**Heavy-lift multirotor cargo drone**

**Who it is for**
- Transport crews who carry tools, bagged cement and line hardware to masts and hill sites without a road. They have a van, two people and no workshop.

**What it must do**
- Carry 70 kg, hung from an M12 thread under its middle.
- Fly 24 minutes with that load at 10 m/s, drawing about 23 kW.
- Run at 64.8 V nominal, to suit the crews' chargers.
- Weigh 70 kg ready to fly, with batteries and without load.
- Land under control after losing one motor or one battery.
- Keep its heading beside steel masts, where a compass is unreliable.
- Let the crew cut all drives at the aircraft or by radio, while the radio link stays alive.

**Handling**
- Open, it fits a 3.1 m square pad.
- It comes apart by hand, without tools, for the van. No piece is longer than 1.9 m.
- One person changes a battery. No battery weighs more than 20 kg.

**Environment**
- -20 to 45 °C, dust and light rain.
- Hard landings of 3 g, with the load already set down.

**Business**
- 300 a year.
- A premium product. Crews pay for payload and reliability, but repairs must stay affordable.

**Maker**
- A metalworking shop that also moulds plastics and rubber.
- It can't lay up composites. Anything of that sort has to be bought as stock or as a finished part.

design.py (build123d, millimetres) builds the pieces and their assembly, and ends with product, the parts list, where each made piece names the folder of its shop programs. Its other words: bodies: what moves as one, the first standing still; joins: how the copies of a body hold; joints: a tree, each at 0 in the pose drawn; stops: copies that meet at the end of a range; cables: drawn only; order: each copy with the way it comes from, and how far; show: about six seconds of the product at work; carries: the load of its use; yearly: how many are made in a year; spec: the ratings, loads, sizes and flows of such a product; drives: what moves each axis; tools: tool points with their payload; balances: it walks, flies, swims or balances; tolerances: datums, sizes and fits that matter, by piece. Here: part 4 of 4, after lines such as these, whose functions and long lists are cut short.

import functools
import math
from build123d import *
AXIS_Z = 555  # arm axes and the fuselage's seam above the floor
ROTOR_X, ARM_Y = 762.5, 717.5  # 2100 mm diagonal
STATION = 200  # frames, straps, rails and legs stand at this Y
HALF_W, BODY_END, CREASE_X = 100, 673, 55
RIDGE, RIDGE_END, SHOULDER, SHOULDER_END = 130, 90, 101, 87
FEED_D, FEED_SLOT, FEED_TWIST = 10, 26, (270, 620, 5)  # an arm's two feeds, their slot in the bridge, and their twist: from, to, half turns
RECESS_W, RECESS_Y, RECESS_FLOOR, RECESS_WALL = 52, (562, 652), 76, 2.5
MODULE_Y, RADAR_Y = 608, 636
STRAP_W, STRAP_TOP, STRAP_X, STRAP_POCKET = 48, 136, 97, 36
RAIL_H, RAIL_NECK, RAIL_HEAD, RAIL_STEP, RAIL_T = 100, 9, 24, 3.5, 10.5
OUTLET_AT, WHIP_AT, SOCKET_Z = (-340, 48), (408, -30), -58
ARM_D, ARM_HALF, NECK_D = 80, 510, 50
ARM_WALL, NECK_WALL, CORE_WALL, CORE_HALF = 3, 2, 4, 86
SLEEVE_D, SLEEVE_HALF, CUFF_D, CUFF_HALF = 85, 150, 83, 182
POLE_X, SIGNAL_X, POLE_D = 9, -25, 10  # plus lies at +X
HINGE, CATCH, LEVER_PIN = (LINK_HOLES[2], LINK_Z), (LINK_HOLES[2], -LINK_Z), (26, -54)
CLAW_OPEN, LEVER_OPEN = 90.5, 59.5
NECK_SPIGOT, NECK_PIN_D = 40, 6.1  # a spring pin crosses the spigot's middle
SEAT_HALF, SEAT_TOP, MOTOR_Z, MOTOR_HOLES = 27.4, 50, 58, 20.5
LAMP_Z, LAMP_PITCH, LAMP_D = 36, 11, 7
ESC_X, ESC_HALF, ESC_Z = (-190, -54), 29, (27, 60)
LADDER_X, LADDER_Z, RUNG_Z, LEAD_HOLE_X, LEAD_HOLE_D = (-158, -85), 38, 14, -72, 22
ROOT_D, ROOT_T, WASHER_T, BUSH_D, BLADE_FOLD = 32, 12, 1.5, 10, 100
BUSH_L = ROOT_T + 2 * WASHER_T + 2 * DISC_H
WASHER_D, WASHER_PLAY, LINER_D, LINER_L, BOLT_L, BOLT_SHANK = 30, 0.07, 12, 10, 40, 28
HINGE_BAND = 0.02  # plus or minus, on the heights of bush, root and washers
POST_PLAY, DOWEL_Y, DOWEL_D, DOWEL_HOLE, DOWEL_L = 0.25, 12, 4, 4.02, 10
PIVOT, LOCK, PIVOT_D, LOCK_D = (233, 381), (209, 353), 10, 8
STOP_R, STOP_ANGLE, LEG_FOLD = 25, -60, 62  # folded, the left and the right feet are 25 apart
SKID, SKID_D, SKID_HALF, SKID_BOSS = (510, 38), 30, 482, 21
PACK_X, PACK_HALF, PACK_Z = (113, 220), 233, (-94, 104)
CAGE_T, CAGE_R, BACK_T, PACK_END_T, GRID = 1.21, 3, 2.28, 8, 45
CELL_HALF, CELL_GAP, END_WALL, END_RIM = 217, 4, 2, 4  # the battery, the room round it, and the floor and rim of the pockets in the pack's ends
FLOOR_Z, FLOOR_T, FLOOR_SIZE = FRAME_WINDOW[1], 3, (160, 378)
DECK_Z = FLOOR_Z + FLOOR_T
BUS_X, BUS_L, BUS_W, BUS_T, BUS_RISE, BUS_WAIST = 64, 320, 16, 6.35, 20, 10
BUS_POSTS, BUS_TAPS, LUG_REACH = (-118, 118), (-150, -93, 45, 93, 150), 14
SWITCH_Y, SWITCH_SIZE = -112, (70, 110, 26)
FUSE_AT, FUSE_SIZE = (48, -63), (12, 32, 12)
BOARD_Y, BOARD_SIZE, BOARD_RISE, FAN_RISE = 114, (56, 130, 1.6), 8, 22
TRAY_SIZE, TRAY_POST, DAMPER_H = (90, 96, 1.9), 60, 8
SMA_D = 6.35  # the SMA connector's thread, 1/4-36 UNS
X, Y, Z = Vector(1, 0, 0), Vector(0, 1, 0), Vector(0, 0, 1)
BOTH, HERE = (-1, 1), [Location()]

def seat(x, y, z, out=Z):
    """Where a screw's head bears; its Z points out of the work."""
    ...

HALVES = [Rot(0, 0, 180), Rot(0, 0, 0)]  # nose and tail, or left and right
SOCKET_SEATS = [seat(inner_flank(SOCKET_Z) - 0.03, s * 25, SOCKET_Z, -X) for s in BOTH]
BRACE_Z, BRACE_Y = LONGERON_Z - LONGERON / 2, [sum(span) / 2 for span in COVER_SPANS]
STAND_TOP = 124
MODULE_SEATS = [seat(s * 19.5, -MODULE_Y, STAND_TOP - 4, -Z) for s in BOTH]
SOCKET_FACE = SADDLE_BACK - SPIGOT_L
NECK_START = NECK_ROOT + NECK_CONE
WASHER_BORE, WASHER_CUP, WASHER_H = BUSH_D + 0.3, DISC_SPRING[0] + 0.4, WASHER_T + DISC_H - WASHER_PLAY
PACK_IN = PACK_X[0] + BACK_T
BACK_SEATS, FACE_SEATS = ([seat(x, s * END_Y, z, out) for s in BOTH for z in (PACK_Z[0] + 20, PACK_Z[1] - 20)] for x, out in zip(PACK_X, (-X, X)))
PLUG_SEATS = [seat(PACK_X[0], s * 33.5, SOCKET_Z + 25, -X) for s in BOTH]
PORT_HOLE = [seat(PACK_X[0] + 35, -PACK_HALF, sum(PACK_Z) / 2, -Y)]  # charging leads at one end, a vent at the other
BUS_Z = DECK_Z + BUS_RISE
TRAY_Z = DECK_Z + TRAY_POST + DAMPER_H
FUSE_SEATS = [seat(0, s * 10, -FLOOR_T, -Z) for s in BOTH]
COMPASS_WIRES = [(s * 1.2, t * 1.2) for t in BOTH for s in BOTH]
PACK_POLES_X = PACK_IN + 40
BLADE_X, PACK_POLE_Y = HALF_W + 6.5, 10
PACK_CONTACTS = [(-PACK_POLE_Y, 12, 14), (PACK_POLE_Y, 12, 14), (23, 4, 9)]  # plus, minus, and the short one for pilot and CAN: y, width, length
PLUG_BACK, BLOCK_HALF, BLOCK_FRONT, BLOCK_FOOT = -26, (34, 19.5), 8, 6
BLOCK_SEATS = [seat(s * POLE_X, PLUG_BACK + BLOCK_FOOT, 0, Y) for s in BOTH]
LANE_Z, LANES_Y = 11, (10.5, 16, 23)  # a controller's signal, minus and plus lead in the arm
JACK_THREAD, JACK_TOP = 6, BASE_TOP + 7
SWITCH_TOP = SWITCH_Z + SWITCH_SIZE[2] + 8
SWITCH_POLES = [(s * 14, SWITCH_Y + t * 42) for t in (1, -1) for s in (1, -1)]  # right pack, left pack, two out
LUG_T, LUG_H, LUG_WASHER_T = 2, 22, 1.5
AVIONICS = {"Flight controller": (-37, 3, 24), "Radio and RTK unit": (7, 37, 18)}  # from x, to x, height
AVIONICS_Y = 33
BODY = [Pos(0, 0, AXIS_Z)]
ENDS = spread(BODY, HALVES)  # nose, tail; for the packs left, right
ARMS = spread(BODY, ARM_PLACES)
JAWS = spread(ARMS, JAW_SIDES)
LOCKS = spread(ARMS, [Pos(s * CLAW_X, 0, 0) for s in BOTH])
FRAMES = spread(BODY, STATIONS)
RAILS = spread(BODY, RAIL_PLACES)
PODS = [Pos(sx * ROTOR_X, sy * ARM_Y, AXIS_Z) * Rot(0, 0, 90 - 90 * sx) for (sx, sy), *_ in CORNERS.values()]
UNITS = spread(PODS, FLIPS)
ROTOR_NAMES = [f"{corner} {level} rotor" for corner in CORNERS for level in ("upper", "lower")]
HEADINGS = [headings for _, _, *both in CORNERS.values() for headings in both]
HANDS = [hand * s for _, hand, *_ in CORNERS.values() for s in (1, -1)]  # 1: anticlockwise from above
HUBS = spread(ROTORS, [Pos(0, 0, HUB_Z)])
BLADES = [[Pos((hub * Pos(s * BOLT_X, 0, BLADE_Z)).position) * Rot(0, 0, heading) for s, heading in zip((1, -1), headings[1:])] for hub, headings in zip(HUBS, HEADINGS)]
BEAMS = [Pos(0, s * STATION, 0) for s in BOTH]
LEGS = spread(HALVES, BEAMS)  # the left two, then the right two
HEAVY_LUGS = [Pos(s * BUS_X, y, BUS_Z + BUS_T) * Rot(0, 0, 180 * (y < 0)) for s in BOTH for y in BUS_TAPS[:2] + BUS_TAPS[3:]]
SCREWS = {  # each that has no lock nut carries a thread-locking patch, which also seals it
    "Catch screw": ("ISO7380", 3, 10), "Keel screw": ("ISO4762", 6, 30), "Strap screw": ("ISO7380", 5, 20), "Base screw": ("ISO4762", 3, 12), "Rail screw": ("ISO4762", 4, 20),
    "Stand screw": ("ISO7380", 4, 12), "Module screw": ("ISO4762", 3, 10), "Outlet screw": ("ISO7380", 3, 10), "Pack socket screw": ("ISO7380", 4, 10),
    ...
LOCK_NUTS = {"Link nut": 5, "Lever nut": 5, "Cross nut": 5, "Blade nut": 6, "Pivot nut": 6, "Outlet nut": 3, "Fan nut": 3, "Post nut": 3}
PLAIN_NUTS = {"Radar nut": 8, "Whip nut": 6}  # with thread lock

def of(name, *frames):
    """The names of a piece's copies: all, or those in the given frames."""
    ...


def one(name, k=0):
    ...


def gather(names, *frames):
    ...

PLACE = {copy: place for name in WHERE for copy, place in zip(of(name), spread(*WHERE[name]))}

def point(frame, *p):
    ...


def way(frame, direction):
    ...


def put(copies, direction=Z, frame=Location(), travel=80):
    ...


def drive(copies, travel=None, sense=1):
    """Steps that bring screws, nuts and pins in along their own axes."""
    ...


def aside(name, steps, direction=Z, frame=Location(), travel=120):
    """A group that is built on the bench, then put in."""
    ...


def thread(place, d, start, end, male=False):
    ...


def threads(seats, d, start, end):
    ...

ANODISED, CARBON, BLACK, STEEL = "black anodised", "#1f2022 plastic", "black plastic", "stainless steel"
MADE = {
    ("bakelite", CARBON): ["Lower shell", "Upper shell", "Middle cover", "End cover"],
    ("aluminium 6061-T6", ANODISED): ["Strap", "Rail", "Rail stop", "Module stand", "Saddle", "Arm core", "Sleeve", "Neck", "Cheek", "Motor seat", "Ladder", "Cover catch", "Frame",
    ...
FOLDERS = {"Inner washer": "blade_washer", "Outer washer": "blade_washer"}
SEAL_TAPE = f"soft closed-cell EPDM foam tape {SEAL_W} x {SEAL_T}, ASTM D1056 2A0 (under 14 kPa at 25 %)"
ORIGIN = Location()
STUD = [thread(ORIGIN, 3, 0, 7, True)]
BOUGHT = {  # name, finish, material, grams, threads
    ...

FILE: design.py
    "Battery bed": ("self-adhesive closed-cell EPDM foam tape 80 x 5, 374 mm", "black rubber", "foam", 19, []),
    "Cushion": ("closed-cell EPDM foam tape 50 x 20, 75 mm", "black rubber", "foam", 9, []),
    "Charge port": ("capped charging and balance socket 80 V 40 A", BLACK, "PA6", 45, []),
    "Pack socket": ("blind-mate battery connector 100 V 300 A (600 A for 60 s), blade half with pilot and CAN contacts and flange gasket", BLACK, "PA6", 75, threads(SOCKET_SEATS, 4, 2.5, 12)),
    "Pack plug": ("blind-mate battery connector 100 V 300 A (600 A for 60 s), touch-proof female half with floating contacts, pilot and CAN", BLACK, "PA6", 70, threads(PLUG_SEATS, 3, BACK_T, BACK_T + 6.5)),
    "Vent": ("self-adhesive membrane vent 19 mm", BLACK, "PA6", 1, []),
    "Middle seal": (f"{SEAL_TAPE}, 1.0 m", "black rubber", "foam", 2, []), "End seal": (f"{SEAL_TAPE}, 0.95 m", "black rubber", "foam", 2, []),
    "Lead seal": ("single-wire seal for an 8.5 mm hole", "black rubber", "silicone", 0.4, []), "Grommet": ("open grommet 22 x 19 for 2 mm wall", "black rubber", "rubber EPDM", 1, []),
    "Compass seal": ("four-wire seal for an 8.5 mm hole", "black rubber", "silicone", 0.4, []),
    "Feed grommet": ("split grommet 26 x 21 for 4 mm wall", "black rubber", "rubber EPDM", 2, []),
    "Arm socket": ("mixed power socket 100 V 2 x 300 A (600 A for 60 s) with 12 signal contacts, all floating, and flange gasket", BLACK, "PA6", 70, []),
    "Arm plug": ("mixed power plug 100 V 2 x 300 A (600 A for 60 s) with flange, M5 terminals and 12 signal contacts", BLACK, "PA6", 62, threads(BLOCK_SEATS, 5, BLOCK_FOOT, BLOCK_FOOT + 12)),
    "Fuse block": ("sealed four-way distribution block 100 V with four 125 A fuses and keyed sockets for power and signals", BLACK, "PA6", 105, []),
    "Power plug": ("keyed angled plug 100 V 2 x 150 A with five signal poles, snap-in crimp contacts and a grip", "#c8a020 plastic", "PA6", 14, []),
    "Fuse holder": ("fuse holder with a 5 A 125 V DC fuse", BLACK, "PA6", 9, threads(FUSE_SEATS, 3, FLOOR_T, FLOOR_T + 7)),
    "Blade spring": ("disc spring DIN 2093 C 20, 20 x 10.2 x 0.5, free height 1.15, 235 N at 0.75", STEEL, "stainless steel", 0.9, []),
    "Terminal washer": ("conical spring washer DIN 6796 M6", "zinc steel", "steel", 1.4, []),
    "Neck pin": ("spring pin ISO 8752 6 x 80", STEEL, "stainless steel", 11, []), "Tube pin": ("spring pin ISO 8752 6 x 85", STEEL, "stainless steel", 12, []),
    "Cone pin": ("spring pin ISO 8752 4 x 50", STEEL, "stainless steel", 3.2, []),
    "Blade bolt": ("close-tolerance hexagon bolt M6 x 40, plain shank 6 x 28, A4-80", STEEL, "stainless steel", 11, [thread(ORIGIN, 6, BOLT_SHANK, BOLT_L, True)]),
    "Blade liner": ("PTFE-lined wrapped bush ISO 3547 10 x 12 x 10", STEEL, "stainless steel", 2.6, []),
    "Outlet": ("two-pole panel socket 100 V 60 A, gold contacts, with flange gasket", BLACK, "PA6", 22, []),
    "Soft-start switch": ("two-input MOSFET soft-start switch 100 V 600 A (1200 A for 60 s), each input with back-to-back FETs that conduct both ways when on, precharge, fuse and current sensor", ANODISED, "aluminium", 380, []),
    "Insulator": ("busbar insulator M5 x 20", "#8c2a20 plastic", "bakelite", 12, threads([seat(0, 0, BUS_RISE), seat(0, 0, 0, -Z)], 5, 0, 8.5)),
    "Cable lug": ("angled cable lug 35 mm2 M6", "tin", "copper", 14, []), "Ring terminal": ("angled ring terminal 4 mm2 M6", "tin", "copper", 3, []),
    "Fan": ("fan 40 x 10, 12 V 1 W", BLACK, "PBT", 14, []),
    **{name: (f"standoff M3 x {length}, male and female", "aluminium", "aluminium", length / 14, STUD + [thread(Pos(0, 0, length), 3, 0, 7)])
       for name, length in (("Board post", BOARD_RISE), ("Fan post", FAN_RISE), ("Tray post", TRAY_POST))},
    "Damper": ("vibration mount 10 x 8, M3 male and female", "#3a6ea8 plastic", "silicone", 2, [thread(ORIGIN, 3, 0, 5, True), thread(Pos(0, 0, DAMPER_H), 3, 0, 6)]),
    "Flight controller": ("flight controller 5 V 5 W with three IMUs, barometer, two supply inputs and CAN", "#d96a1b paint", "aluminium", 90, []),
    "Radio and RTK unit": ("radio link and dual-aerial RTK receiver 12 V 8 W with two supply inputs", ANODISED, "aluminium", 70, []),
    "Compass module": ("twin compass and status lamp 5 V 0.5 W with CAN", BLACK, "ABS", 35, threads(MODULE_SEATS, 3, 4, 12)),
    "Radar": ("radar altimeter 12 V 2 W on its mast", BLACK, "ABS", 75, [thread(ORIGIN, 8, 0, 12, True)]),
    "Aerial": ("helical GNSS aerial with SMA plug", BLACK, "ABS", 25, [thread(Pos(0, 0, 9), SMA_D, 0, 9)]),
    "Aerial jack": ("SMA panel jack with M10 body and a 0.4 m lead to an MMCX plug", "nickel", "brass", 12,
                    [thread(Pos(0, 0, STRAP_TOP), 10, 0, JACK_THREAD, True), thread(Pos(0, 0, JACK_TOP), SMA_D, 0, 11, True)]),
    "Whip aerial": ("angled radio aerial 2.4 GHz with M6 bulkhead", BLACK, "ABS", 12, [thread(ORIGIN, 6, 0, 11, True)]),
    "Arming button": ("latching stop and arming button 16 mm, 24 V 2 A, IP67", ANODISED, "aluminium", 14, [thread(ORIGIN, 16, 0, 14, True)]),
    "Button nut": ("panel nut M16 x 1", "nickel", "brass", 3, [thread(Pos(0, 0, 3), 16, 0, 3)]),
    "Thumb screw": ("knurled thumb screw DIN 464 M6 x 30 with locking patch", "blackened steel", "steel", 32, [thread(ORIGIN, 6, 0, 30, True)]),
    "Leg pin": ("ball-lock pin 8 x 50, shank of hardened 17-4 PH stainless steel, yield over 700 MPa", STEEL, "stainless steel", 34, []), "Pack pin": ("ball-lock pin 4 x 50, long handle", STEEL, "stainless steel", 13, []),
    "Safety pin": ("ball-lock pin 4 x 20", STEEL, "stainless steel", 8, []),
    "Skid": ("carbon fibre tube 30 x 26", CARBON, "carbon fibre", 262, []),
    "Arm tube": ("roll-wrapped carbon fibre tube 80 x 74, woven skin, 120 GPa along it", CARBON, "carbon fibre", 477, []),
    "Longeron": ("pultruded carbon fibre bar 10 x 10, 135 GPa", CARBON, "carbon fibre", 208, []),
}
BRIGHT = ("Blade nut", "Cross bolt", "Cross nut", "Ladder screw", "Cap screw", "Pivot bolt", "Pivot nut", "Link bolt", "Link nut", "Leg screw", "Beam screw", "Outlet screw")
pieces = {name: {"folder": FOLDERS.get(name, name.lower().replace(" ", "_")), "material": material, "finish": finish} for (material, finish), names in MADE.items() for name in names}
pieces |= {name: {"bought": what, "finish": finish, "material": material, "grams": round(grams, 1), **({"threads": listed} if listed else {})} for name, (what, finish, material, grams, listed) in BOUGHT.items()}
standard = {name: f"{kind} M{d}x{length}" for name, (kind, d, length) in SCREWS.items()}
standard |= {name: f"ISO10511 M{d}" for name, d in LOCK_NUTS.items()} | {name: f"ISO4032 M{d}" for name, d in PLAIN_NUTS.items()}
standard |= {"Lever spring": "DIN137 M5", "Claw spring": "DIN137 M8", "Post dowel": f"ISO2338 {DOWEL_D}x{DOWEL_L}"}
pieces |= {name: {"bought": what, "finish": STEEL if name in BRIGHT else "blackened steel"} for name, what in standard.items()}

# ---------------------------------------------------------------- bodies and joints
END_NAMES, SIDE_NAMES = ("nose", "tail"), ("left", "right")
LOCK_NAMES = [f"{end} {k}" for end in END_NAMES for k in (1, 2)]
STATOR_PARTS, ROTOR_PARTS = ["Motor base", "Motor stator", "Motor winding", "Motor bearing"], ["Motor shaft", "Motor band", "Motor magnets", "Motor lid"]
ARM_PARTS = ["Arm core", "Sleeve", "Tube pin", "Arm plug", "Flange screw", "Fuse block", "Block screw", "Power plug", "Hatch", "Hatch screw", "Locating pin", "Key pin", "Pin screw"]
POD_PARTS = ["Arm tube", "Neck cone", "Neck", "Neck pin", "Cone pin", "Cheek", "Cheek screw", "Cross bolt", "Cross nut", "Ladder", "Ladder screw", "Pod cap", "Cap screw", "Lamp"]
HUB_PARTS = ["Hub", "Hub plate", "Hub screw", "Blade bolt", "Blade nut", "Blade bush", "Inner washer", "Outer washer", "Blade spring"]
LEG_PARTS = ["Leg plate", "Leg web", "Leg spacer", "Leg screw", "Pivot bush", "Pivot bolt", "Pivot nut", "Skid block", "Collar screw"]


def blades(rotor):
    k = 2 * HANDS[:rotor].count(HANDS[rotor])
    return of("Blade CCW" if HANDS[rotor] > 0 else "Blade CW", k, k + 1)


def hinge(name, on, frame, at, axis, **more):
    return {"name": name, "type": "hinge", "on": on, "moves": name, "at": point(frame, *at), "axis": way(frame, axis), **more}


def slide(name, on, frame, at, axis, travel, **more):
    return hinge(name, on, frame, at, axis, range=[0, travel], **more) | {"type": "slide"}


bodies, joints, stops, drives, joins = {"frame": []}, [], [], [], []
for k, name in enumerate(LOCK_NAMES):
    claw, lever, safety = f"claw {name}", f"lever {name}", f"safety pin {name}"
    bodies[claw], bodies[lever], bodies[safety] = gather(["Claw", "Claw pad", "Claw spring", "Lever bolt", "Lever nut", "Lever spring"], k), of("Lever", k), of("Safety pin", k)
    joints += [hinge(claw, "frame", LOCKS[k], (0, *HINGE), X, range=[0, CLAW_OPEN], after={safety: 27, lever: LEVER_OPEN}, holds_by=[one("Lever", k), one("Eccentric catch", k)]),
               hinge(lever, claw, LOCKS[k], (0, *LEVER_PIN), X, range=[0, LEVER_OPEN], after={safety: 27}, holds_by=[one("Lever spring", k), one("Lever", k)]),
               slide(safety, claw, PLACE[one("Safety pin", k)], (0, 0, 0), Z, 27, comes_out=True)]
    stops += [{"joint": claw, "at": CLAW_OPEN, "between": [one("Claw", k), one("Jaw", k)]}, {"joint": lever, "at": LEVER_OPEN, "between": [one("Lever", k), one("Claw", k)]}]
    joins += [[one("Claw pad", k), one("Claw", k), "glue"], [one("Nut plate", k), "Lower shell-1", "glue"], [one("Nut plate", k), "Upper shell-1", "glue"]]
for k, end in enumerate(END_NAMES):
    arm, pods, locks = f"{end} arm", (2 * k, 2 * k + 1), LOCK_NAMES[2 * k:2 * k + 2]
    bodies[arm] = gather(ARM_PARTS, k) + gather(POD_PARTS, *pods) + gather(["Motor seat", "Motor screw", "Controller", "Grommet"] + STATOR_PARTS, *range(4 * k, 4 * k + 4))
    joints.append(slide(arm, "frame", ARMS[k], (0, 0, 0), Y, 45, comes_out=True, holds_by=[one("Claw pad", 2 * k), one("Sleeve", k)],
                        after={f"{part} {n}": value for part, value in (("safety pin", 27), ("lever", LEVER_OPEN), ("claw", CLAW_OPEN)) for n in locks}))
    joins += [[copy, one("Sleeve", k), "glue"] for copy in of("Arm core", k) + of("Arm tube", *pods)] + [[pin_, one("Sleeve", k), "press"] for pin_ in of("Tube pin", k)]
    joins += [[one("Neck cone", p), one(tube, p), "glue"] for p in pods for tube in ("Arm tube", "Neck")]
    joins += [[one(pin_, p), one("Neck cone", p), "press"] for p in pods for pin_ in ("Neck pin", "Cone pin")] + [[plug, one("Fuse block", k), "press"] for plug in of("Power plug", k)]
    lower, upper = of("Longeron", k)
    joins += [[lower, "Lower shell-1", "glue"], [upper, "Upper shell-1", "glue"]] + [[bar, other, "glue"] for bar in (lower, upper) for other in gather(["Frame", "Saddle"])]
    joins += [[lug_, other, "glue"] for lug_ in of("Brace lug", k) for other in (upper, "Upper shell-1")]
    joins += [[ring, other, "glue"] for ring, vent_ in zip(of("Vent ring", k), of("Vent", 2 + 2 * k, 3 + 2 * k)) for other in (vent_, one("Saddle", k))]
    joins.append([one("Feed grommet", k), one("Cable bridge", k), "glue"])
    joins += [[one("Cable bridge", k), strip, "glue"] for strip in (of("Seam strip", k)[2], of("Seam strip", 1 - k)[0])]
    joins += [[one(part, k), shell, "glue"] for part in ("Frame", "Saddle") for shell in ("Lower shell-1", "Upper shell-1")]
joins += [["Upper shell-1", "Lower shell-1", "glue"], ["Keel-1", "Lower shell-1", "glue"]] + [[plate, "Upper shell-1", "glue"] for plate in of("Catch plate")]
joins += [[one(case), "Tray-1", "glue"] for case in AVIONICS]  # by double-sided tape
joins += [[strip, shell, "glue"] for strip in of("Seam strip") for shell in ("Lower shell-1", "Upper shell-1")]
joins += [[tape, "Upper shell-1", "glue"] for tape in gather(["Middle seal", "End seal"])] + [[plug, "Upper shell-1", "press"] for plug in gather(["Lead seal", "Compass seal"])]
joins += [[ring, one("Neck", k // 2), "press"] for k, ring in enumerate(of("Grommet"))]
joins += [[lamp_, one("Pod cap", k), "glue"] for k in range(4) for lamp_ in of("Lamp", k)]
# In free flight the pods swing up and down from 42 Hz on. The one mode between hover and 1.7 g is the fuselage's sway at 37 Hz: 2130 to 2270 rpm is barred, and a pod's two rotors run either side of it.
for k, rotor in enumerate(ROTOR_NAMES):
    bodies[rotor] = gather(ROTOR_PARTS + HUB_PARTS, k)
    joints.append(hinge(rotor, f"{END_NAMES[k // 4]} arm", Pos(HUBS[k].position), (0, 0, 0), Z * HANDS[k]))
    drives.append({"joint": rotor, "by": [one("Motor stator", k), one("Motor magnets", k)], "rated": 14, "peak": 30, "speed": 18000})
    for i, copy in enumerate(blades(k)):
        name, lag = f"{rotor[:-6]} blade {i + 1}", HEADINGS[k][i + 1] - HEADINGS[k][0] - 180 * i
        bodies[name] = [copy, of("Blade liner", k)[i]]
        joins.append([*bodies[name][::-1], "press"])
        joints.append(hinge(name, rotor, BLADES[k][i], (0, 0, 0), Z, range=[-BLADE_FOLD - lag, BLADE_FOLD - lag], holds_by=[of("Outer washer", k)[i], copy]))
        stops += [{"joint": name, "at": s * BLADE_FOLD - lag, "between": [copy, one("Hub", k)]} for s in BOTH]

# The legs fold with the fuselage lifted, once packs and arms are off.
# The whole gear also comes off at its four thumb screws; its beams are listed with the frame
for k, side in enumerate(SIDE_NAMES):
    gear, pack, legs = f"{side} gear", f"{side} pack", (2 * k, 2 * k + 1)
    pins = {f"{side} leg pin {i + 1}": copy for i, copy in enumerate(of("Leg pin", *legs))}
    pack_pins = {f"{pack} pin {i + 1}": copy for i, copy in enumerate(of("Pack pin", k))}
    bodies[gear] = gather(LEG_PARTS, *legs) + gather(["Skid collar", "Pinch screw"], *range(4 * k, 4 * k + 4)) + gather(["Skid", "Foot"], k)
    bodies[pack] = gather(["Pack cage", "Pack back", "Pack end", "Battery", "Battery tape", "Battery bed", "Cushion", "Cage screw", "Shoe", "Shoe screw", "Charge port", "Pack plug", "Plug screw", "Vent"], k)
    bodies |= {name: [copy] for name, copy in (pins | pack_pins).items()}
    joints += [slide(name, "frame", PLACE[copy], (0, 0, 0), Z, 62, comes_out=True) for name, copy in pins.items()]
    joints += [hinge(gear, "frame", HALVES[k], (PIVOT[0], 0, PIVOT[1]), Y, range=[0, LEG_FOLD], lifted=True, after=dict.fromkeys(pins, 62), holds_by=[one("Leg pin", legs[0]), of("Leg plate", legs[0])[0]]),
               slide(pack, "frame", ENDS[k], (HALF_W, 0, 0), Z, RAIL_H + 2, comes_out=True, after=dict.fromkeys(pack_pins, 57), holds_by=[of("Pack pin", k)[0], one("Rail", 2 * k)])]
    joints += [slide(name, pack, PLACE[copy], (0, 0, 0), Z, 57, comes_out=True) for name, copy in pack_pins.items()]
    stops += [{"joint": gear, "at": angle, "between": [of("Leg spacer", legs[0])[0], one("Knee", legs[0])]} for angle in (0, LEG_FOLD)]
    stops.append({"joint": pack, "at": 0, "between": [of("Shoe", k)[0], one("Rail stop", 2 * k)]})
    joins += [[collar, one("Skid", k), "clamp"] for collar in of("Skid collar", *range(4 * k, 4 * k + 4))] + [[foot, one("Skid", k), "press"] for foot in of("Foot", k)]
    joins += [[one("Charge port", k), of("Pack end", k)[0], "glue"], [one("Vent", k), of("Pack end", k)[1], "glue"]]
    joins += [[tape, one("Battery", k), "glue"] for tape in gather(["Battery tape", "Battery bed"], k)] + [[pad, of("Pack end", k)[i // 2], "glue"] for i, pad in enumerate(of("Cushion", k))]


# ---------------------------------------------------------------- order of assembly
ARM_LUGS = [k for k, place in enumerate(HEAVY_LUGS) if abs(place.position.Y) > BUS_POSTS[1]]


def terminal_steps(lugs):
    """Lugs on the busbars, each under its washer and screw. They come down through the middle opening, inside the brace's lugs."""
    ends = [copies[k] for copies in (gather(["Cable lug", "Ring terminal"]), of("Terminal washer")) for k in lugs]
    steps = [{"put": [copy], "path": [[0, 0, 80], [-math.copysign(10, PLACE[copy].position.X), 0, 0], [0, 0, RIDGE]]} for copy in ends]
    return steps + drive([of("Terminal screw")[k] for k in lugs])


def chassis_steps():
    """The electrics on their floor, on the keel between the frames, and the lower longerons."""
    board = put(of("Supply board")) + drive(of("Fan post")) + drive(of("Fan nut")) + put(of("Fan")) + drive(of("Fan screw"))
    floor = (put(of("Floor")) + put(gather(["Insulator", "Board post", "Tray post", "Fuse holder"])) + drive(gather(["Insulator screw", "Post nut", "Holder screw"]))
             + put(of("Soft-start switch")) + drive(of("Switch screw")) + put(of("Busbar")) + drive(of("Busbar screw"))
             + terminal_steps([k for k in range(len(of("Terminal screw"))) if k not in ARM_LUGS]))
    return (put(of("Keel")) + [step for k in (0, 1) for step in put(of("Frame", k), Y, FRAMES[k])] + drive(of("Keel screw")) + aside("floor", floor, travel=30) + drive(of("Floor screw"))
            + aside("supply", board) + drive(of("Board screw")) + drive(of("Damper")) + put(of("Tray")) + drive(of("Tray screw")) + put(gather(AVIONICS))
            + [step for k in (0, 1) for step in put(of("Longeron", k)[:1], X, ENDS[k], 20)])


def hinge_fixing(name, k):
    """Of the six bolts or nuts in a jaw's links, the one in the claw's hinge."""
    return [max(of(name, k), key=lambda copy: PLACE[copy].position.Z + abs(PLACE[copy].position.Y))]


def jaw_steps(k):
    links = of("Link", k)
    bolts, nuts = ([copy for copy in of(name, k) if [copy] != hinge_fixing(name, k)] for name in ("Link bolt", "Link nut"))
    return put(of("Jaw", k)) + put(links[:2], -X, JAWS[k]) + put(links[2:], X, JAWS[k]) + put(of("Eccentric catch", k), -Z) + drive(bolts) + drive(nuts)


def fuselage_steps():
    stand = put(of("Module stand")) + put(of("Compass module")) + drive(of("Module screw"))
    top = (put(of("Upper shell")) + put(of("Compass seal")) + aside("compass", stand) + drive(of("Stand screw")) + put(of("Arming button")) + drive(of("Button nut"))
           + put(of("Catch plate"), -Z))
    steps = put(of("Lower shell")) + drive(of("Radar")) + drive(of("Radar nut")) + aside("chassis", chassis_steps(), travel=150) + drive(of("Whip aerial")) + drive(of("Whip nut"))
    for k in (0, 1):
        steps += put(of("Pack socket", k), X, ENDS[k])
    steps += drive(of("Pack socket screw"))
    for k, jaw in enumerate(JAWS):
        steps += put(of("Nut plate", k), -X, jaw, travel=10)
    steps += put(of("Seam strip")) + put(of("Cable bridge")) + put(of("Feed grommet"))
    for k, side in enumerate(ENDS):
        steps += aside(f"{SIDE_NAMES[k]} longeron", put(of("Longeron", k)[1:]) + put(of("Brace lug", k), -Z), X, side, 40)
    steps += (aside("upper shell", top, travel=150) + drive(of("Outlet"), 20) + drive(of("Outlet screw")) + drive(of("Outlet nut"))
              + put(of("Lead seal")) + put(gather(["Middle seal", "End seal"])))
    for k, arm in enumerate(ARMS):
        saddle = put(of("Saddle", k)) + put(of("Arm socket", k), -Y, arm) + drive(of("Arm socket screw", k)) + drive(of("Vent ring", k)) + drive(of("Vent", 2 + 2 * k, 3 + 2 * k))
        steps += aside(f"saddle {k + 1}", saddle, Y, arm)
    steps += terminal_steps(ARM_LUGS)  # an arm socket comes with its feeds and their lugs
    steps += put(of("Brace")) + drive(of("Brace screw"))
    for k, jaw in enumerate(JAWS):
        steps += aside(f"jaw {k + 1}", jaw_steps(k), X, jaw)
    steps += drive(gather(["Jaw screw", "Tie screw"]))
    for k, rail in enumerate(RAILS):
        steps += put(of("Rail", k), X, rail) + put(of("Rail stop", k), X, rail)
    return (steps + drive(of("Rail screw")) + put(of("Strap")) + drive(of("Strap screw")) + drive(of("Aerial jack")) + put(gather(["Middle cover", "End cover"]))
            + put(of("Cover catch")) + drive(of("Catch screw")) + put(of("Aerial base")) + drive(of("Base screw")) + drive(of("Aerial")))


def gear_steps():
    steps = []
    for k, beam in enumerate(BEAMS):
        legs = [n for n, leg in enumerate(LEGS) if leg.position.Y * beam.position.Y > 0]
        plates, screws = of("Beam plate", k), of("Beam screw", k)
        upper, lower = ([copy for leg in legs for copy in of("Post dowel", leg)[i:i + 2]] for i in (0, 2))
        bar = put(of("Cross bar", k)) + put(upper, -Z) + put(of("Post socket", *legs), -Z) + drive(of("Post top screw", *legs))
        steps += aside(f"cross bar {k + 1}", bar, -Z) + drive(of("Cross bar screw", k))
        truss_ = (put(plates[:1]) + put(gather(["Beam spacer", "Beam web"], k) + of("Knee", *legs), Y) + drive(screws[:len(screws) // 2]) + put(plates[1:], Y) + drive(screws[len(screws) // 2:])
                  + put(lower) + put(of("Post pin", *legs)) + drive(of("Post foot screw", *legs)))
        steps += aside(f"beam {k + 1}", truss_, -Z) + drive(of("Thumb screw", *legs), 32)
    for k, leg in enumerate(LEGS):
        plates, screws = of("Leg plate", k), of("Leg screw", k)
        half = put(plates[:1]) + put(gather(["Leg spacer", "Leg web", "Skid block"], k), Y, leg) + drive(screws[:len(screws) // 2])
        steps += (drive(of("Pivot bush", k), 50) + aside(f"leg {k + 1}", half, -Y, leg) + put(plates[1:], Y, leg) + drive(screws[len(screws) // 2:])
                  + drive(of("Pivot bolt", k)) + drive(of("Pivot nut", k)) + drive(of("Leg pin", k), 62))
        for i, s in enumerate(BOTH):
            steps += put(of("Skid collar", 2 * k + i), Y * s, leg)
    # The collars hang loose on their screws until the skid has lined them up.
    steps += put(of("Skid"), Y, travel=2 * SKID_HALF) + drive(of("Collar screw")) + drive(of("Pinch screw"))
    for foot in of("Foot"):
        steps += put([foot], Y, PLACE[foot])
    return steps


def arm_steps(k):
    arm = ARMS[k]
    steps = (put(of("Sleeve", k)) + put(of("Arm core", k), X, travel=CORE_HALF + CUFF_HALF + 5) + put(gather(["Locating pin", "Key pin"], k), -Y, arm, 110) + drive(of("Pin screw", k))
             + put(of("Arm plug", k), -Y, arm) + drive(of("Flange screw", k)) + put(of("Fuse block", k), Y, arm) + drive(of("Block screw", k), 70))
    for p in (2 * k, 2 * k + 1):
        steps += put(of("Arm tube", p), X, PODS[p], CUFF_HALF - CORE_HALF + 5)
    steps += drive(of("Tube pin", k), SLEEVE_D + 2)
    for p in (2 * k, 2 * k + 1):
        pod, cheeks, ladders = PODS[p], of("Cheek", p), of("Ladder", p)
        steps += put(of("Neck cone", p), X, pod) + drive(of("Neck pin", p), ARM_D + 2) + put(of("Neck", p), X, pod) + drive(of("Cone pin", p), NECK_D + 2)
        steps += put(cheeks[:1], Y, pod) + put(cheeks[1:], -Y, pod) + drive(of("Cross bolt", p)) + drive(of("Cross nut", p))
        for u in (2 * p, 2 * p + 1):
            unit = put(of("Motor seat", u)) + put(gather(STATOR_PARTS + ROTOR_PARTS, u), Z, UNITS[u]) + drive(of("Motor screw", u))
            steps += put(of("Grommet", u), Z, UNITS[u]) + put(of("Controller", u), Z, UNITS[u]) + aside(f"motor {u + 1}", unit, Z, UNITS[u])
        steps += drive(of("Cheek screw", p)) + put(ladders[:1], Y, pod) + put(ladders[1:], -Y, pod) + drive(of("Ladder screw", p))
        steps += aside(f"cap {p + 1}", put(of("Pod cap", p)) + drive(of("Lamp", p), 5, -1), X, pod) + drive(of("Cap screw", p))
    return steps + put(of("Power plug", k), Y, arm, 45) + put(of("Hatch", k), Y, arm) + drive(of("Hatch screw", k))


def lock_steps(k):
    lock, claw = LOCKS[k], put(of("Claw", k)) + put(of("Claw pad", k), X) + put(of("Roller", k), X) + put(of("Claw spring", k), X, LOCKS[k])
    return (aside(f"claw {k + 1}", claw, Y, lock) + drive(hinge_fixing("Link bolt", k)) + drive(hinge_fixing("Link nut", k))
            + put(of("Lever", k), -Z) + put(of("Lever spring", k), Y, lock) + drive(of("Lever bolt", k)) + drive(of("Lever nut", k)) + drive(of("Safety pin", k), 27))


def pack_steps(k):
    side, ends, screws = ENDS[k], of("Pack end", k), of("Cage screw", k)
    back = put(of("Pack back", k)) + put(of("Shoe", k), -X, side) + drive(of("Shoe screw", k)) + put(of("Pack plug", k), X, side) + drive(of("Plug screw", k))
    cells = put(of("Battery", k)) + [{"put": of("Battery tape", k), "in_place": "wound"}] + put(of("Battery bed", k), -Z)
    steps = put(of("Pack cage", k)) + aside(f"battery {k + 1}", cells, -X, side)
    for i, s in enumerate(BOTH):  # the ends go in after the battery, and press their cushions on it
        steps += aside(f"pack end {2 * k + i + 1}", put([ends[i]]) + put(of("Cushion", k)[2 * i:2 * i + 2], -s * Y, side), s * Y, side)
    return (steps + drive(screws[:-len(BACK_SEATS)]) + aside(f"pack back {k + 1}", back, -X, side) + drive(screws[-len(BACK_SEATS):])
            + put(of("Charge port", k), -Y, side) + drive(of("Vent", k)))


def propeller_steps(k):
    steps, springs = put(of("Hub", k)) + drive(of("Blade bolt", k), BOLT_L + 2), of("Blade spring", k)
    for copies in (of("Blade bush", k), springs[:2], of("Inner washer", k)):
        steps += put(copies, Z, HUBS[k])
    for i, (copy, liner) in enumerate(zip(blades(k), of("Blade liner", k))):
        steps += aside(f"blade {2 * k + i + 1}", put([copy]) + put([liner]), Z, HUBS[k], 80)
    for copies in (of("Outer washer", k), springs[2:], of("Hub plate", k)):
        steps += put(copies, Z, HUBS[k])
    return steps + drive(of("Blade nut", k))


order = fuselage_steps() + gear_steps()
for k in (0, 1):
    order += aside(f"{END_NAMES[k]} arm", arm_steps(k), Y, ARMS[k]) + lock_steps(2 * k) + lock_steps(2 * k + 1)
for k in (0, 1):
    order += aside(f"{SIDE_NAMES[k]} pack", pack_steps(k)) + drive(of("Pack pin", k), 57)
for k, hub in enumerate(HUBS):
    order += aside(f"propeller {k + 1}", propeller_steps(k), Z, hub) + drive(of("Hub screw", k))


# ---------------------------------------------------------------- cables
# Traction rail, 64.8 V (76.5 V full), 450 A, and 1200 A for 60 s: hover draws 380 A at 140 kg and 420 A at 150, 1.7 g draws 930 A, and one pack alone has a minute to land.
#   Each pack feeds its own input of the soft-start switch through its blind-mate connector. The second input closes only within 0.5 V of the first, so a full pack can't charge a used one.
#   Once closed, both conduct both ways, and the packs take the braking: 8 x 30 A at most, which slows all rotors a tenth (920 J) in 0.05 s and lifts the full rail to 78 V.
#   The controllers fade their braking out between 78 and 79 V, so with the switch open the rotors coast.
#   Two leads go on to the right busbar; minus goes to the left one, and a twisted pair feeds each arm socket. All these are 35 mm2 thin-wall ETFE wire, 10 across.
#   What is left of their field at the compass, 17 uT level in hover, is subtracted in step with the current; the two RTK aerials give the first heading.
#   From the fuse block on the arm's plug a 10 mm2 pair with a plug runs to each controller, behind its own 125 A fuse (at 150 kg 53 A in hover, 116 A at 1.7 g, and 150 A beside a dead motor, which is too much for this fuse).
# Motors: three 6 mm2 phase leads (61 A rms in hover) from the controller beside it; sensorless, so no encoder and no brake. Each controller feeds its lamp at 12 V.
# Supply board, ahead of the switch, so that it runs while the drives are dead: channel A from the left pack and B from the right one, each tap behind a 5 A fuse beside its post.
#   The channels share only minus. Each gives 5 V 1 A (one input of the flight controller, which feeds the compass), 12 V 1 A (one input of the radio and RTK unit; fan on A, radar on B)
#   and 24 V 1 A (one outlet). Each voltage has its own family of plug, and all stand under the middle cover.
# Signals: CAN and PWM from the flight controller through each arm socket to its four controllers; pilot and CAN from each pack, and CAN from compass and radar, to the flight controller;
#   coaxial leads from the four aerials to the radio and RTK unit. A pack is live only on its pilot; in flight its protection warns, and opens only on a short.
# Stop: the switch closes only while the arming button is in and the flight controller, told by radio once the crew stands clear, holds it on.
#   The button or a radio kill opens it and cuts all eight drives; flight controller and radio stay up and hold the kill.
def lead(d, colour, body, frame, *corners):
    """A cable along straight runs, with bends of three diameters."""
    spots = [Vector(*c) for c in corners]
    runs = [(b - a).normalized() for a, b in zip(spots, spots[1:])]
    through = [(spots[0], runs[0])]
    for corner, a, b in zip(spots[1:], runs, runs[1:]):
        half = math.radians(a.get_angle(b)) / 2
        reach = max(3.05 * d * math.tan(half), 2 * d)
        through += [(corner - a * reach, a), (corner + (b - a).normalized() * reach * math.tan(half / 2), (a + b).normalized()), (corner + b * reach, b)]
    return {"d": d, "finish": f"{colour} rubber", "through": [[body, point(frame, *p), way(frame, run)] for p, run in through + [(spots[-1], runs[-1])]]}


def inside(d, colour, *corners):
    return lead(d, colour, "frame", BODY[0], *corners)


def hoop(d, colour, a, b, top):
    return inside(d, colour, a, (*a[:2], top), (*b[:2], top), b)


def barrel(side, tap_):
    y = BUS_TAPS[tap_]
    return side * BUS_X, y - math.copysign(LUG_REACH, y), BUS_Z + BUS_T + LUG_H


def feed(side, end, colour):
    """From a busbar to an arm's socket. The twist keeps its field from the compass; at the nose an odd half turn takes plus to the arm's +X."""
    (x, y, z), r, (y0, y1, halves) = barrel(side, 2 + 2 * end), FEED_D / 2 + 0.25, FEED_TWIST
    halves, back, pole = halves - (end > 0), end * (ARM_Y + SOCKET_FACE - 10), side * end * POLE_X
    cable, rate = inside(FEED_D, colour, (x, y, z), (x, y, 0), (side * r, end * (y0 - 35), 0), (side * r, end * y0, 0)), halves * math.pi / (y1 - y0)
    for k in range(1, 4 * halves + 1):
        c, s = side * r * math.cos(k * math.pi / 4), side * r * math.sin(k * math.pi / 4)
        cable["through"].append(["frame", point(BODY[0], c, end * (y0 + k * math.pi / 4 / rate), s), way(BODY[0], Vector(-s * rate, end, c * rate).normalized())])
    cable["through"].append(["frame", point(BODY[0], pole, back, 0), way(BODY[0], end * Y)])
    return cable


CUP_X, CUP_Z, BOARD_Z, PORT_Z = HALF_W - 10, SOCKET_Z + 8, DECK_Z + BOARD_RISE + BOARD_SIZE[2], TRAY_Z + TRAY_SIZE[2] + 9
POLES = [(*p, SWITCH_TOP) for p in SWITCH_POLES]
OUTPUT_Y, PIN_PITCH = 43.5, 2.5
BOARD_PLUGS = {"left in": (-11, -60), "right in": (11, -60), "5 V A": (-22.5, OUTPUT_Y), "12 V": (-10, OUTPUT_Y), "24 V": (8, OUTPUT_Y), "5 V B": (22.5, OUTPUT_Y)}  # top-entry plugs on the supply board
HOOP_Z = BRACE_Z - 10  # the highest feeds pass under the brace
PLUG = {name: (x, BOARD_Y + y, BOARD_Z) for name, (x, y) in BOARD_PLUGS.items()}
cables = [hoop(FEED_D, colour, *ends) for colour, *ends in (
    ("red", (CUP_X, -PACK_POLE_Y, CUP_Z), POLES[0], 22), ("red", (-CUP_X, PACK_POLE_Y, CUP_Z), POLES[1], HOOP_Z), ("red", POLES[2], barrel(1, 1), 0), ("red", POLES[3], barrel(1, 3), HOOP_Z),
    ("black", (CUP_X, PACK_POLE_Y, CUP_Z), barrel(-1, 3), 42), ("black", (-CUP_X, -PACK_POLE_Y, CUP_Z), barrel(-1, 1), 0))]
for side, colour, inlet, post in ((-1, "black", PLUG["left in"], POLES[1]), (1, "red", PLUG["right in"], POLES[0])):
    cables += [feed(side, end, colour) for end in BOTH]
    x, y, top = side * FUSE_AT[0], FUSE_AT[1], DECK_Z + FUSE_SIZE[2]
    cables.append(inside(3, "red", (post[0] + side * 7.5, post[1], post[2] - 4), (x, post[1], post[2] - 4), (x, post[1], top)))
    cables.append(inside(3, "red", (x, y + 11, top), (x, y + 11, -64), (x, -24, -64), (inlet[0] + 2.5, 25, -44), (inlet[0] + 2.5, inlet[1], -44), (inlet[0] + 2.5, *inlet[1:])))
    x, y, z = barrel(-1, 2)
    x, level = x + side * 1.5, -32 + 2 * side
    cables.append(inside(3, "black", (x, y, z), (x, y, level), (x, inlet[1], level), (inlet[0] - 2.5, inlet[1], level), (inlet[0] - 2.5, *inlet[1:])))
    x, y, level = -27 + side * 2, side * 15, 16 + 4 * side
    cables.append(inside(3, "grey", (side * (HALF_W - 17), y, SOCKET_Z), (side * 51, y, SOCKET_Z), (side * 51, y, level), (x, y, level), (x, y, PORT_Z + 15)))
    x, y, fan_z = PLUG["12 V"][0] - PIN_PITCH * (1 + side / 2), PLUG["12 V"][1], BOARD_Z + FAN_RISE + 5
    cables.append(inside(1.6, colour, (x, y - 2, BOARD_Z), (x, y - 2, fan_z), (x, BOARD_Y + 20, fan_z)))
    for name, pack in zip(SIDE_NAMES, ENDS):
        x, z = PORT_HOLE[0].position.X + side * 2, PORT_HOLE[0].position.Z
        cables.append(lead(FEED_D, colour, f"{name} pack", pack, (PACK_IN + 6.5, -side * PACK_POLE_Y, SOCKET_Z + 25), (PACK_POLES_X, -side * PACK_POLE_Y, SOCKET_Z + 25)))
        cables.append(lead(3.6, colour, f"{name} pack", pack, (x, -PACK_HALF, z), (x, -CELL_HALF, z)))
    x, y = side * (HALF_W - 16), OUTLET_AT[0]
    pins_x, level = PLUG["24 V"][0] + side * 4, HOOP_Z - 9
    cables.append(inside(4, "black", (pins_x, *PLUG["24 V"][1:]), (pins_x, PLUG["24 V"][1], level), (side * 40, 100, level), (side * 40, y, OUTLET_AT[1]), (x, y, OUTLET_AT[1])))
    cables.append(inside(2, "black", (side * (HALF_W - 11), *WHIP_AT), (side * 76, *WHIP_AT), (side * 76, 260, -24), (22 + side * 3, 90, -24), (22 + side * 3, 55, PORT_Z), (22 + side * 3, AVIONICS_Y, PORT_Z)))
for name, pack in zip(SIDE_NAMES, ENDS):
    cables.append(lead(3, "grey", f"{name} pack", pack, *[(x, PACK_CONTACTS[2][0], SOCKET_Z + 25) for x in (PACK_IN + 6.5, PACK_POLES_X)]))
for end in BOTH:
    x = end * SIGNAL_X
    cables.append(inside(5, "grey", (-30, end * AVIONICS_Y, PORT_Z), (-30, end * 230, PORT_Z), (x, end * 300, PORT_Z), (x, end * 360, 0), (x, end * (ARM_Y + SOCKET_FACE - 10), 0)))
    cables.append(inside(3, "black", (0, end * STATION, STRAP_TOP - JACK_THREAD), (0, end * STATION, BRACE_Z - 3), (20 + end * 9, end * 22, BRACE_Z - 3), (20 + end * 9, end * 22, PORT_Z + 9)))
for (x, y), colour in zip(COMPASS_WIRES, ("black", "red", "grey", "white")):  # supply and CAN
    level = 24 + 1.25 * y
    cables.append(inside(1.5, colour, (x - 17, y - 24, PORT_Z + 15), (x - 17, y - 24, level), (x + 1, -70, level), (x, y - MODULE_Y, level), (x, y - MODULE_Y, STAND_TOP)))
for s, channel in zip(BOTH, "AB"):
    cables += [hoop(3, "orange", PLUG[f"5 V {channel}"], (-17 + s * 4, 24, PORT_Z + 15), 24 + s * 3),
               hoop(3, "yellow", (PLUG["12 V"][0] + s * PIN_PITCH, *PLUG["12 V"][1:]), (16 + s * 3, 10, PORT_Z + 9), 14)]
x, y = PLUG["12 V"][0] + PIN_PITCH, PLUG["12 V"][1] + 3
cables += [inside(3, "yellow", (x, y, BOARD_Z), (x, y, -35), (-1.6, RADAR_Y, -35), (-1.6, RADAR_Y, 12 - RECESS_FLOOR)),
           inside(3, "grey", (-6, AVIONICS_Y, PORT_Z), (-6, 200, PORT_Z), (1.6, 300, -28), (1.6, RADAR_Y, -28), (1.6, RADAR_Y, 12 - RECESS_FLOOR)),
           inside(3, "red", (0, MODULE_Y, RECESS_FLOOR - 24), (0, MODULE_Y, 32), (29, SWITCH_Y - 34, 32), (29, SWITCH_Y - 34, SWITCH_TOP - 8)),
           inside(3, "grey", (-24, -AVIONICS_Y, PORT_Z), (-24, SWITCH_Y - 34, PORT_Z), (-24, SWITCH_Y - 34, SWITCH_TOP - 8)),
           hoop(3, "grey", (-8, -10, PORT_Z + 15), (20, -10, PORT_Z + 9), 12)]
for u, unit in enumerate(UNITS):
    arm, to_unit = f"{END_NAMES[u // 4]} arm", unit.inverse() * ARMS[u // 4]
    out, up = math.copysign(1, unit.position.X * unit.position.Y), 1 - 2 * (u % 2)  # the pod's side, seen from its arm, and upper or lower
    hand = out * up  # the arm's Y as the unit sees it
    for lane, d, colour, across_, level, x in zip(LANES_Y, (3, 6, 6), ("grey", "black", "red"), (4, -5.3, 5.3), (14, 6, 6), (-6, 0, 0)):
        start = [point(to_unit, out * at, lane, up * LANE_Z) for at in (BLOCK_HALF[0], ARM_HALF - NECK_SPIGOT / 3)]
        y = across_ * hand
        cables.append(lead(d, colour, arm, unit, *start, (NECK_START, y, level), (LEAD_HOLE_X + x, y, level), (LEAD_HOLE_X + x, y, ESC_Z[0] + 1)))
    for y in (-7, 0, 7):
        cables.append(lead(5.5, "black", arm, unit, (ESC_X[1], y, 42), (-37, y, 42), (-37, y, MOTOR_Z + 1)))
    for y, colour in ((-3, "black"), (3, "red")):
        cables.append(lead(1.6, colour, arm, unit, (LEAD_HOLE_X + 7, y, ESC_Z[0]), (LEAD_HOLE_X + 7, y, 9), (59, y, 9), (59, y, 28), (66, y, LAMP_Z)))

# ---------------------------------------------------------------- at work: blades are opened by hand, then all eight rotors run up
FIRST_BLADES = {j["name"]: j["range"][1] - 10 for j in joints if "blade 1" in j["name"]} | {j["name"]: j["range"][0] + 10 for j in joints if "blade 2" in j["name"]}
show = [{"move": FIRST_BLADES, "seconds": 1}, {"move": dict.fromkeys(FIRST_BLADES, 0), "seconds": 1}, {"light": True, "seconds": 0.3},
        {"move": dict.fromkeys(ROTOR_NAMES, 360), "seconds": 1.2}, {"move": dict.fromkeys(ROTOR_NAMES, 2160), "seconds": 3, "steady": True}]


def held_height(d, height):
    """A turned ring of a blade hinge, from face to face."""
    return {"datums": [[d / 2 - 1, 0, 0], [d / 2, 0, height / 2]], "features": [{"at": [d / 2 - 1, 0, height], "place": HINGE_BAND}]}


product = {
    "name": "Coaxial cargo drone, 70 kg payload", "yearly": 300,
    "pieces": pieces, "bodies": bodies, "joins": joins, "joints": joints, "stops": stops, "drives": drives,
    "tools": [{"on": "Keel-1", "at": [0, 0, AXIS_Z - RIDGE - 2], "payload_kg": 70}], "carries": [{"on": ["Keel-1"], "newtons": 690}], "balances": True,
    "cables": cables, "order": order, "show": show,
    "tolerances": {"Inner washer": held_height(WASHER_D, WASHER_H), "Outer washer": held_height(WASHER_D, WASHER_H), "Blade bush": held_height(BUSH_D, BUSH_L)},
    "spec": {"grams": 70000, "size": [None, None, 755], "volts": 64.8, "watts": 23000, "run_hours": 0.4, "mates": [["Keel-1", "M12"]]},
}
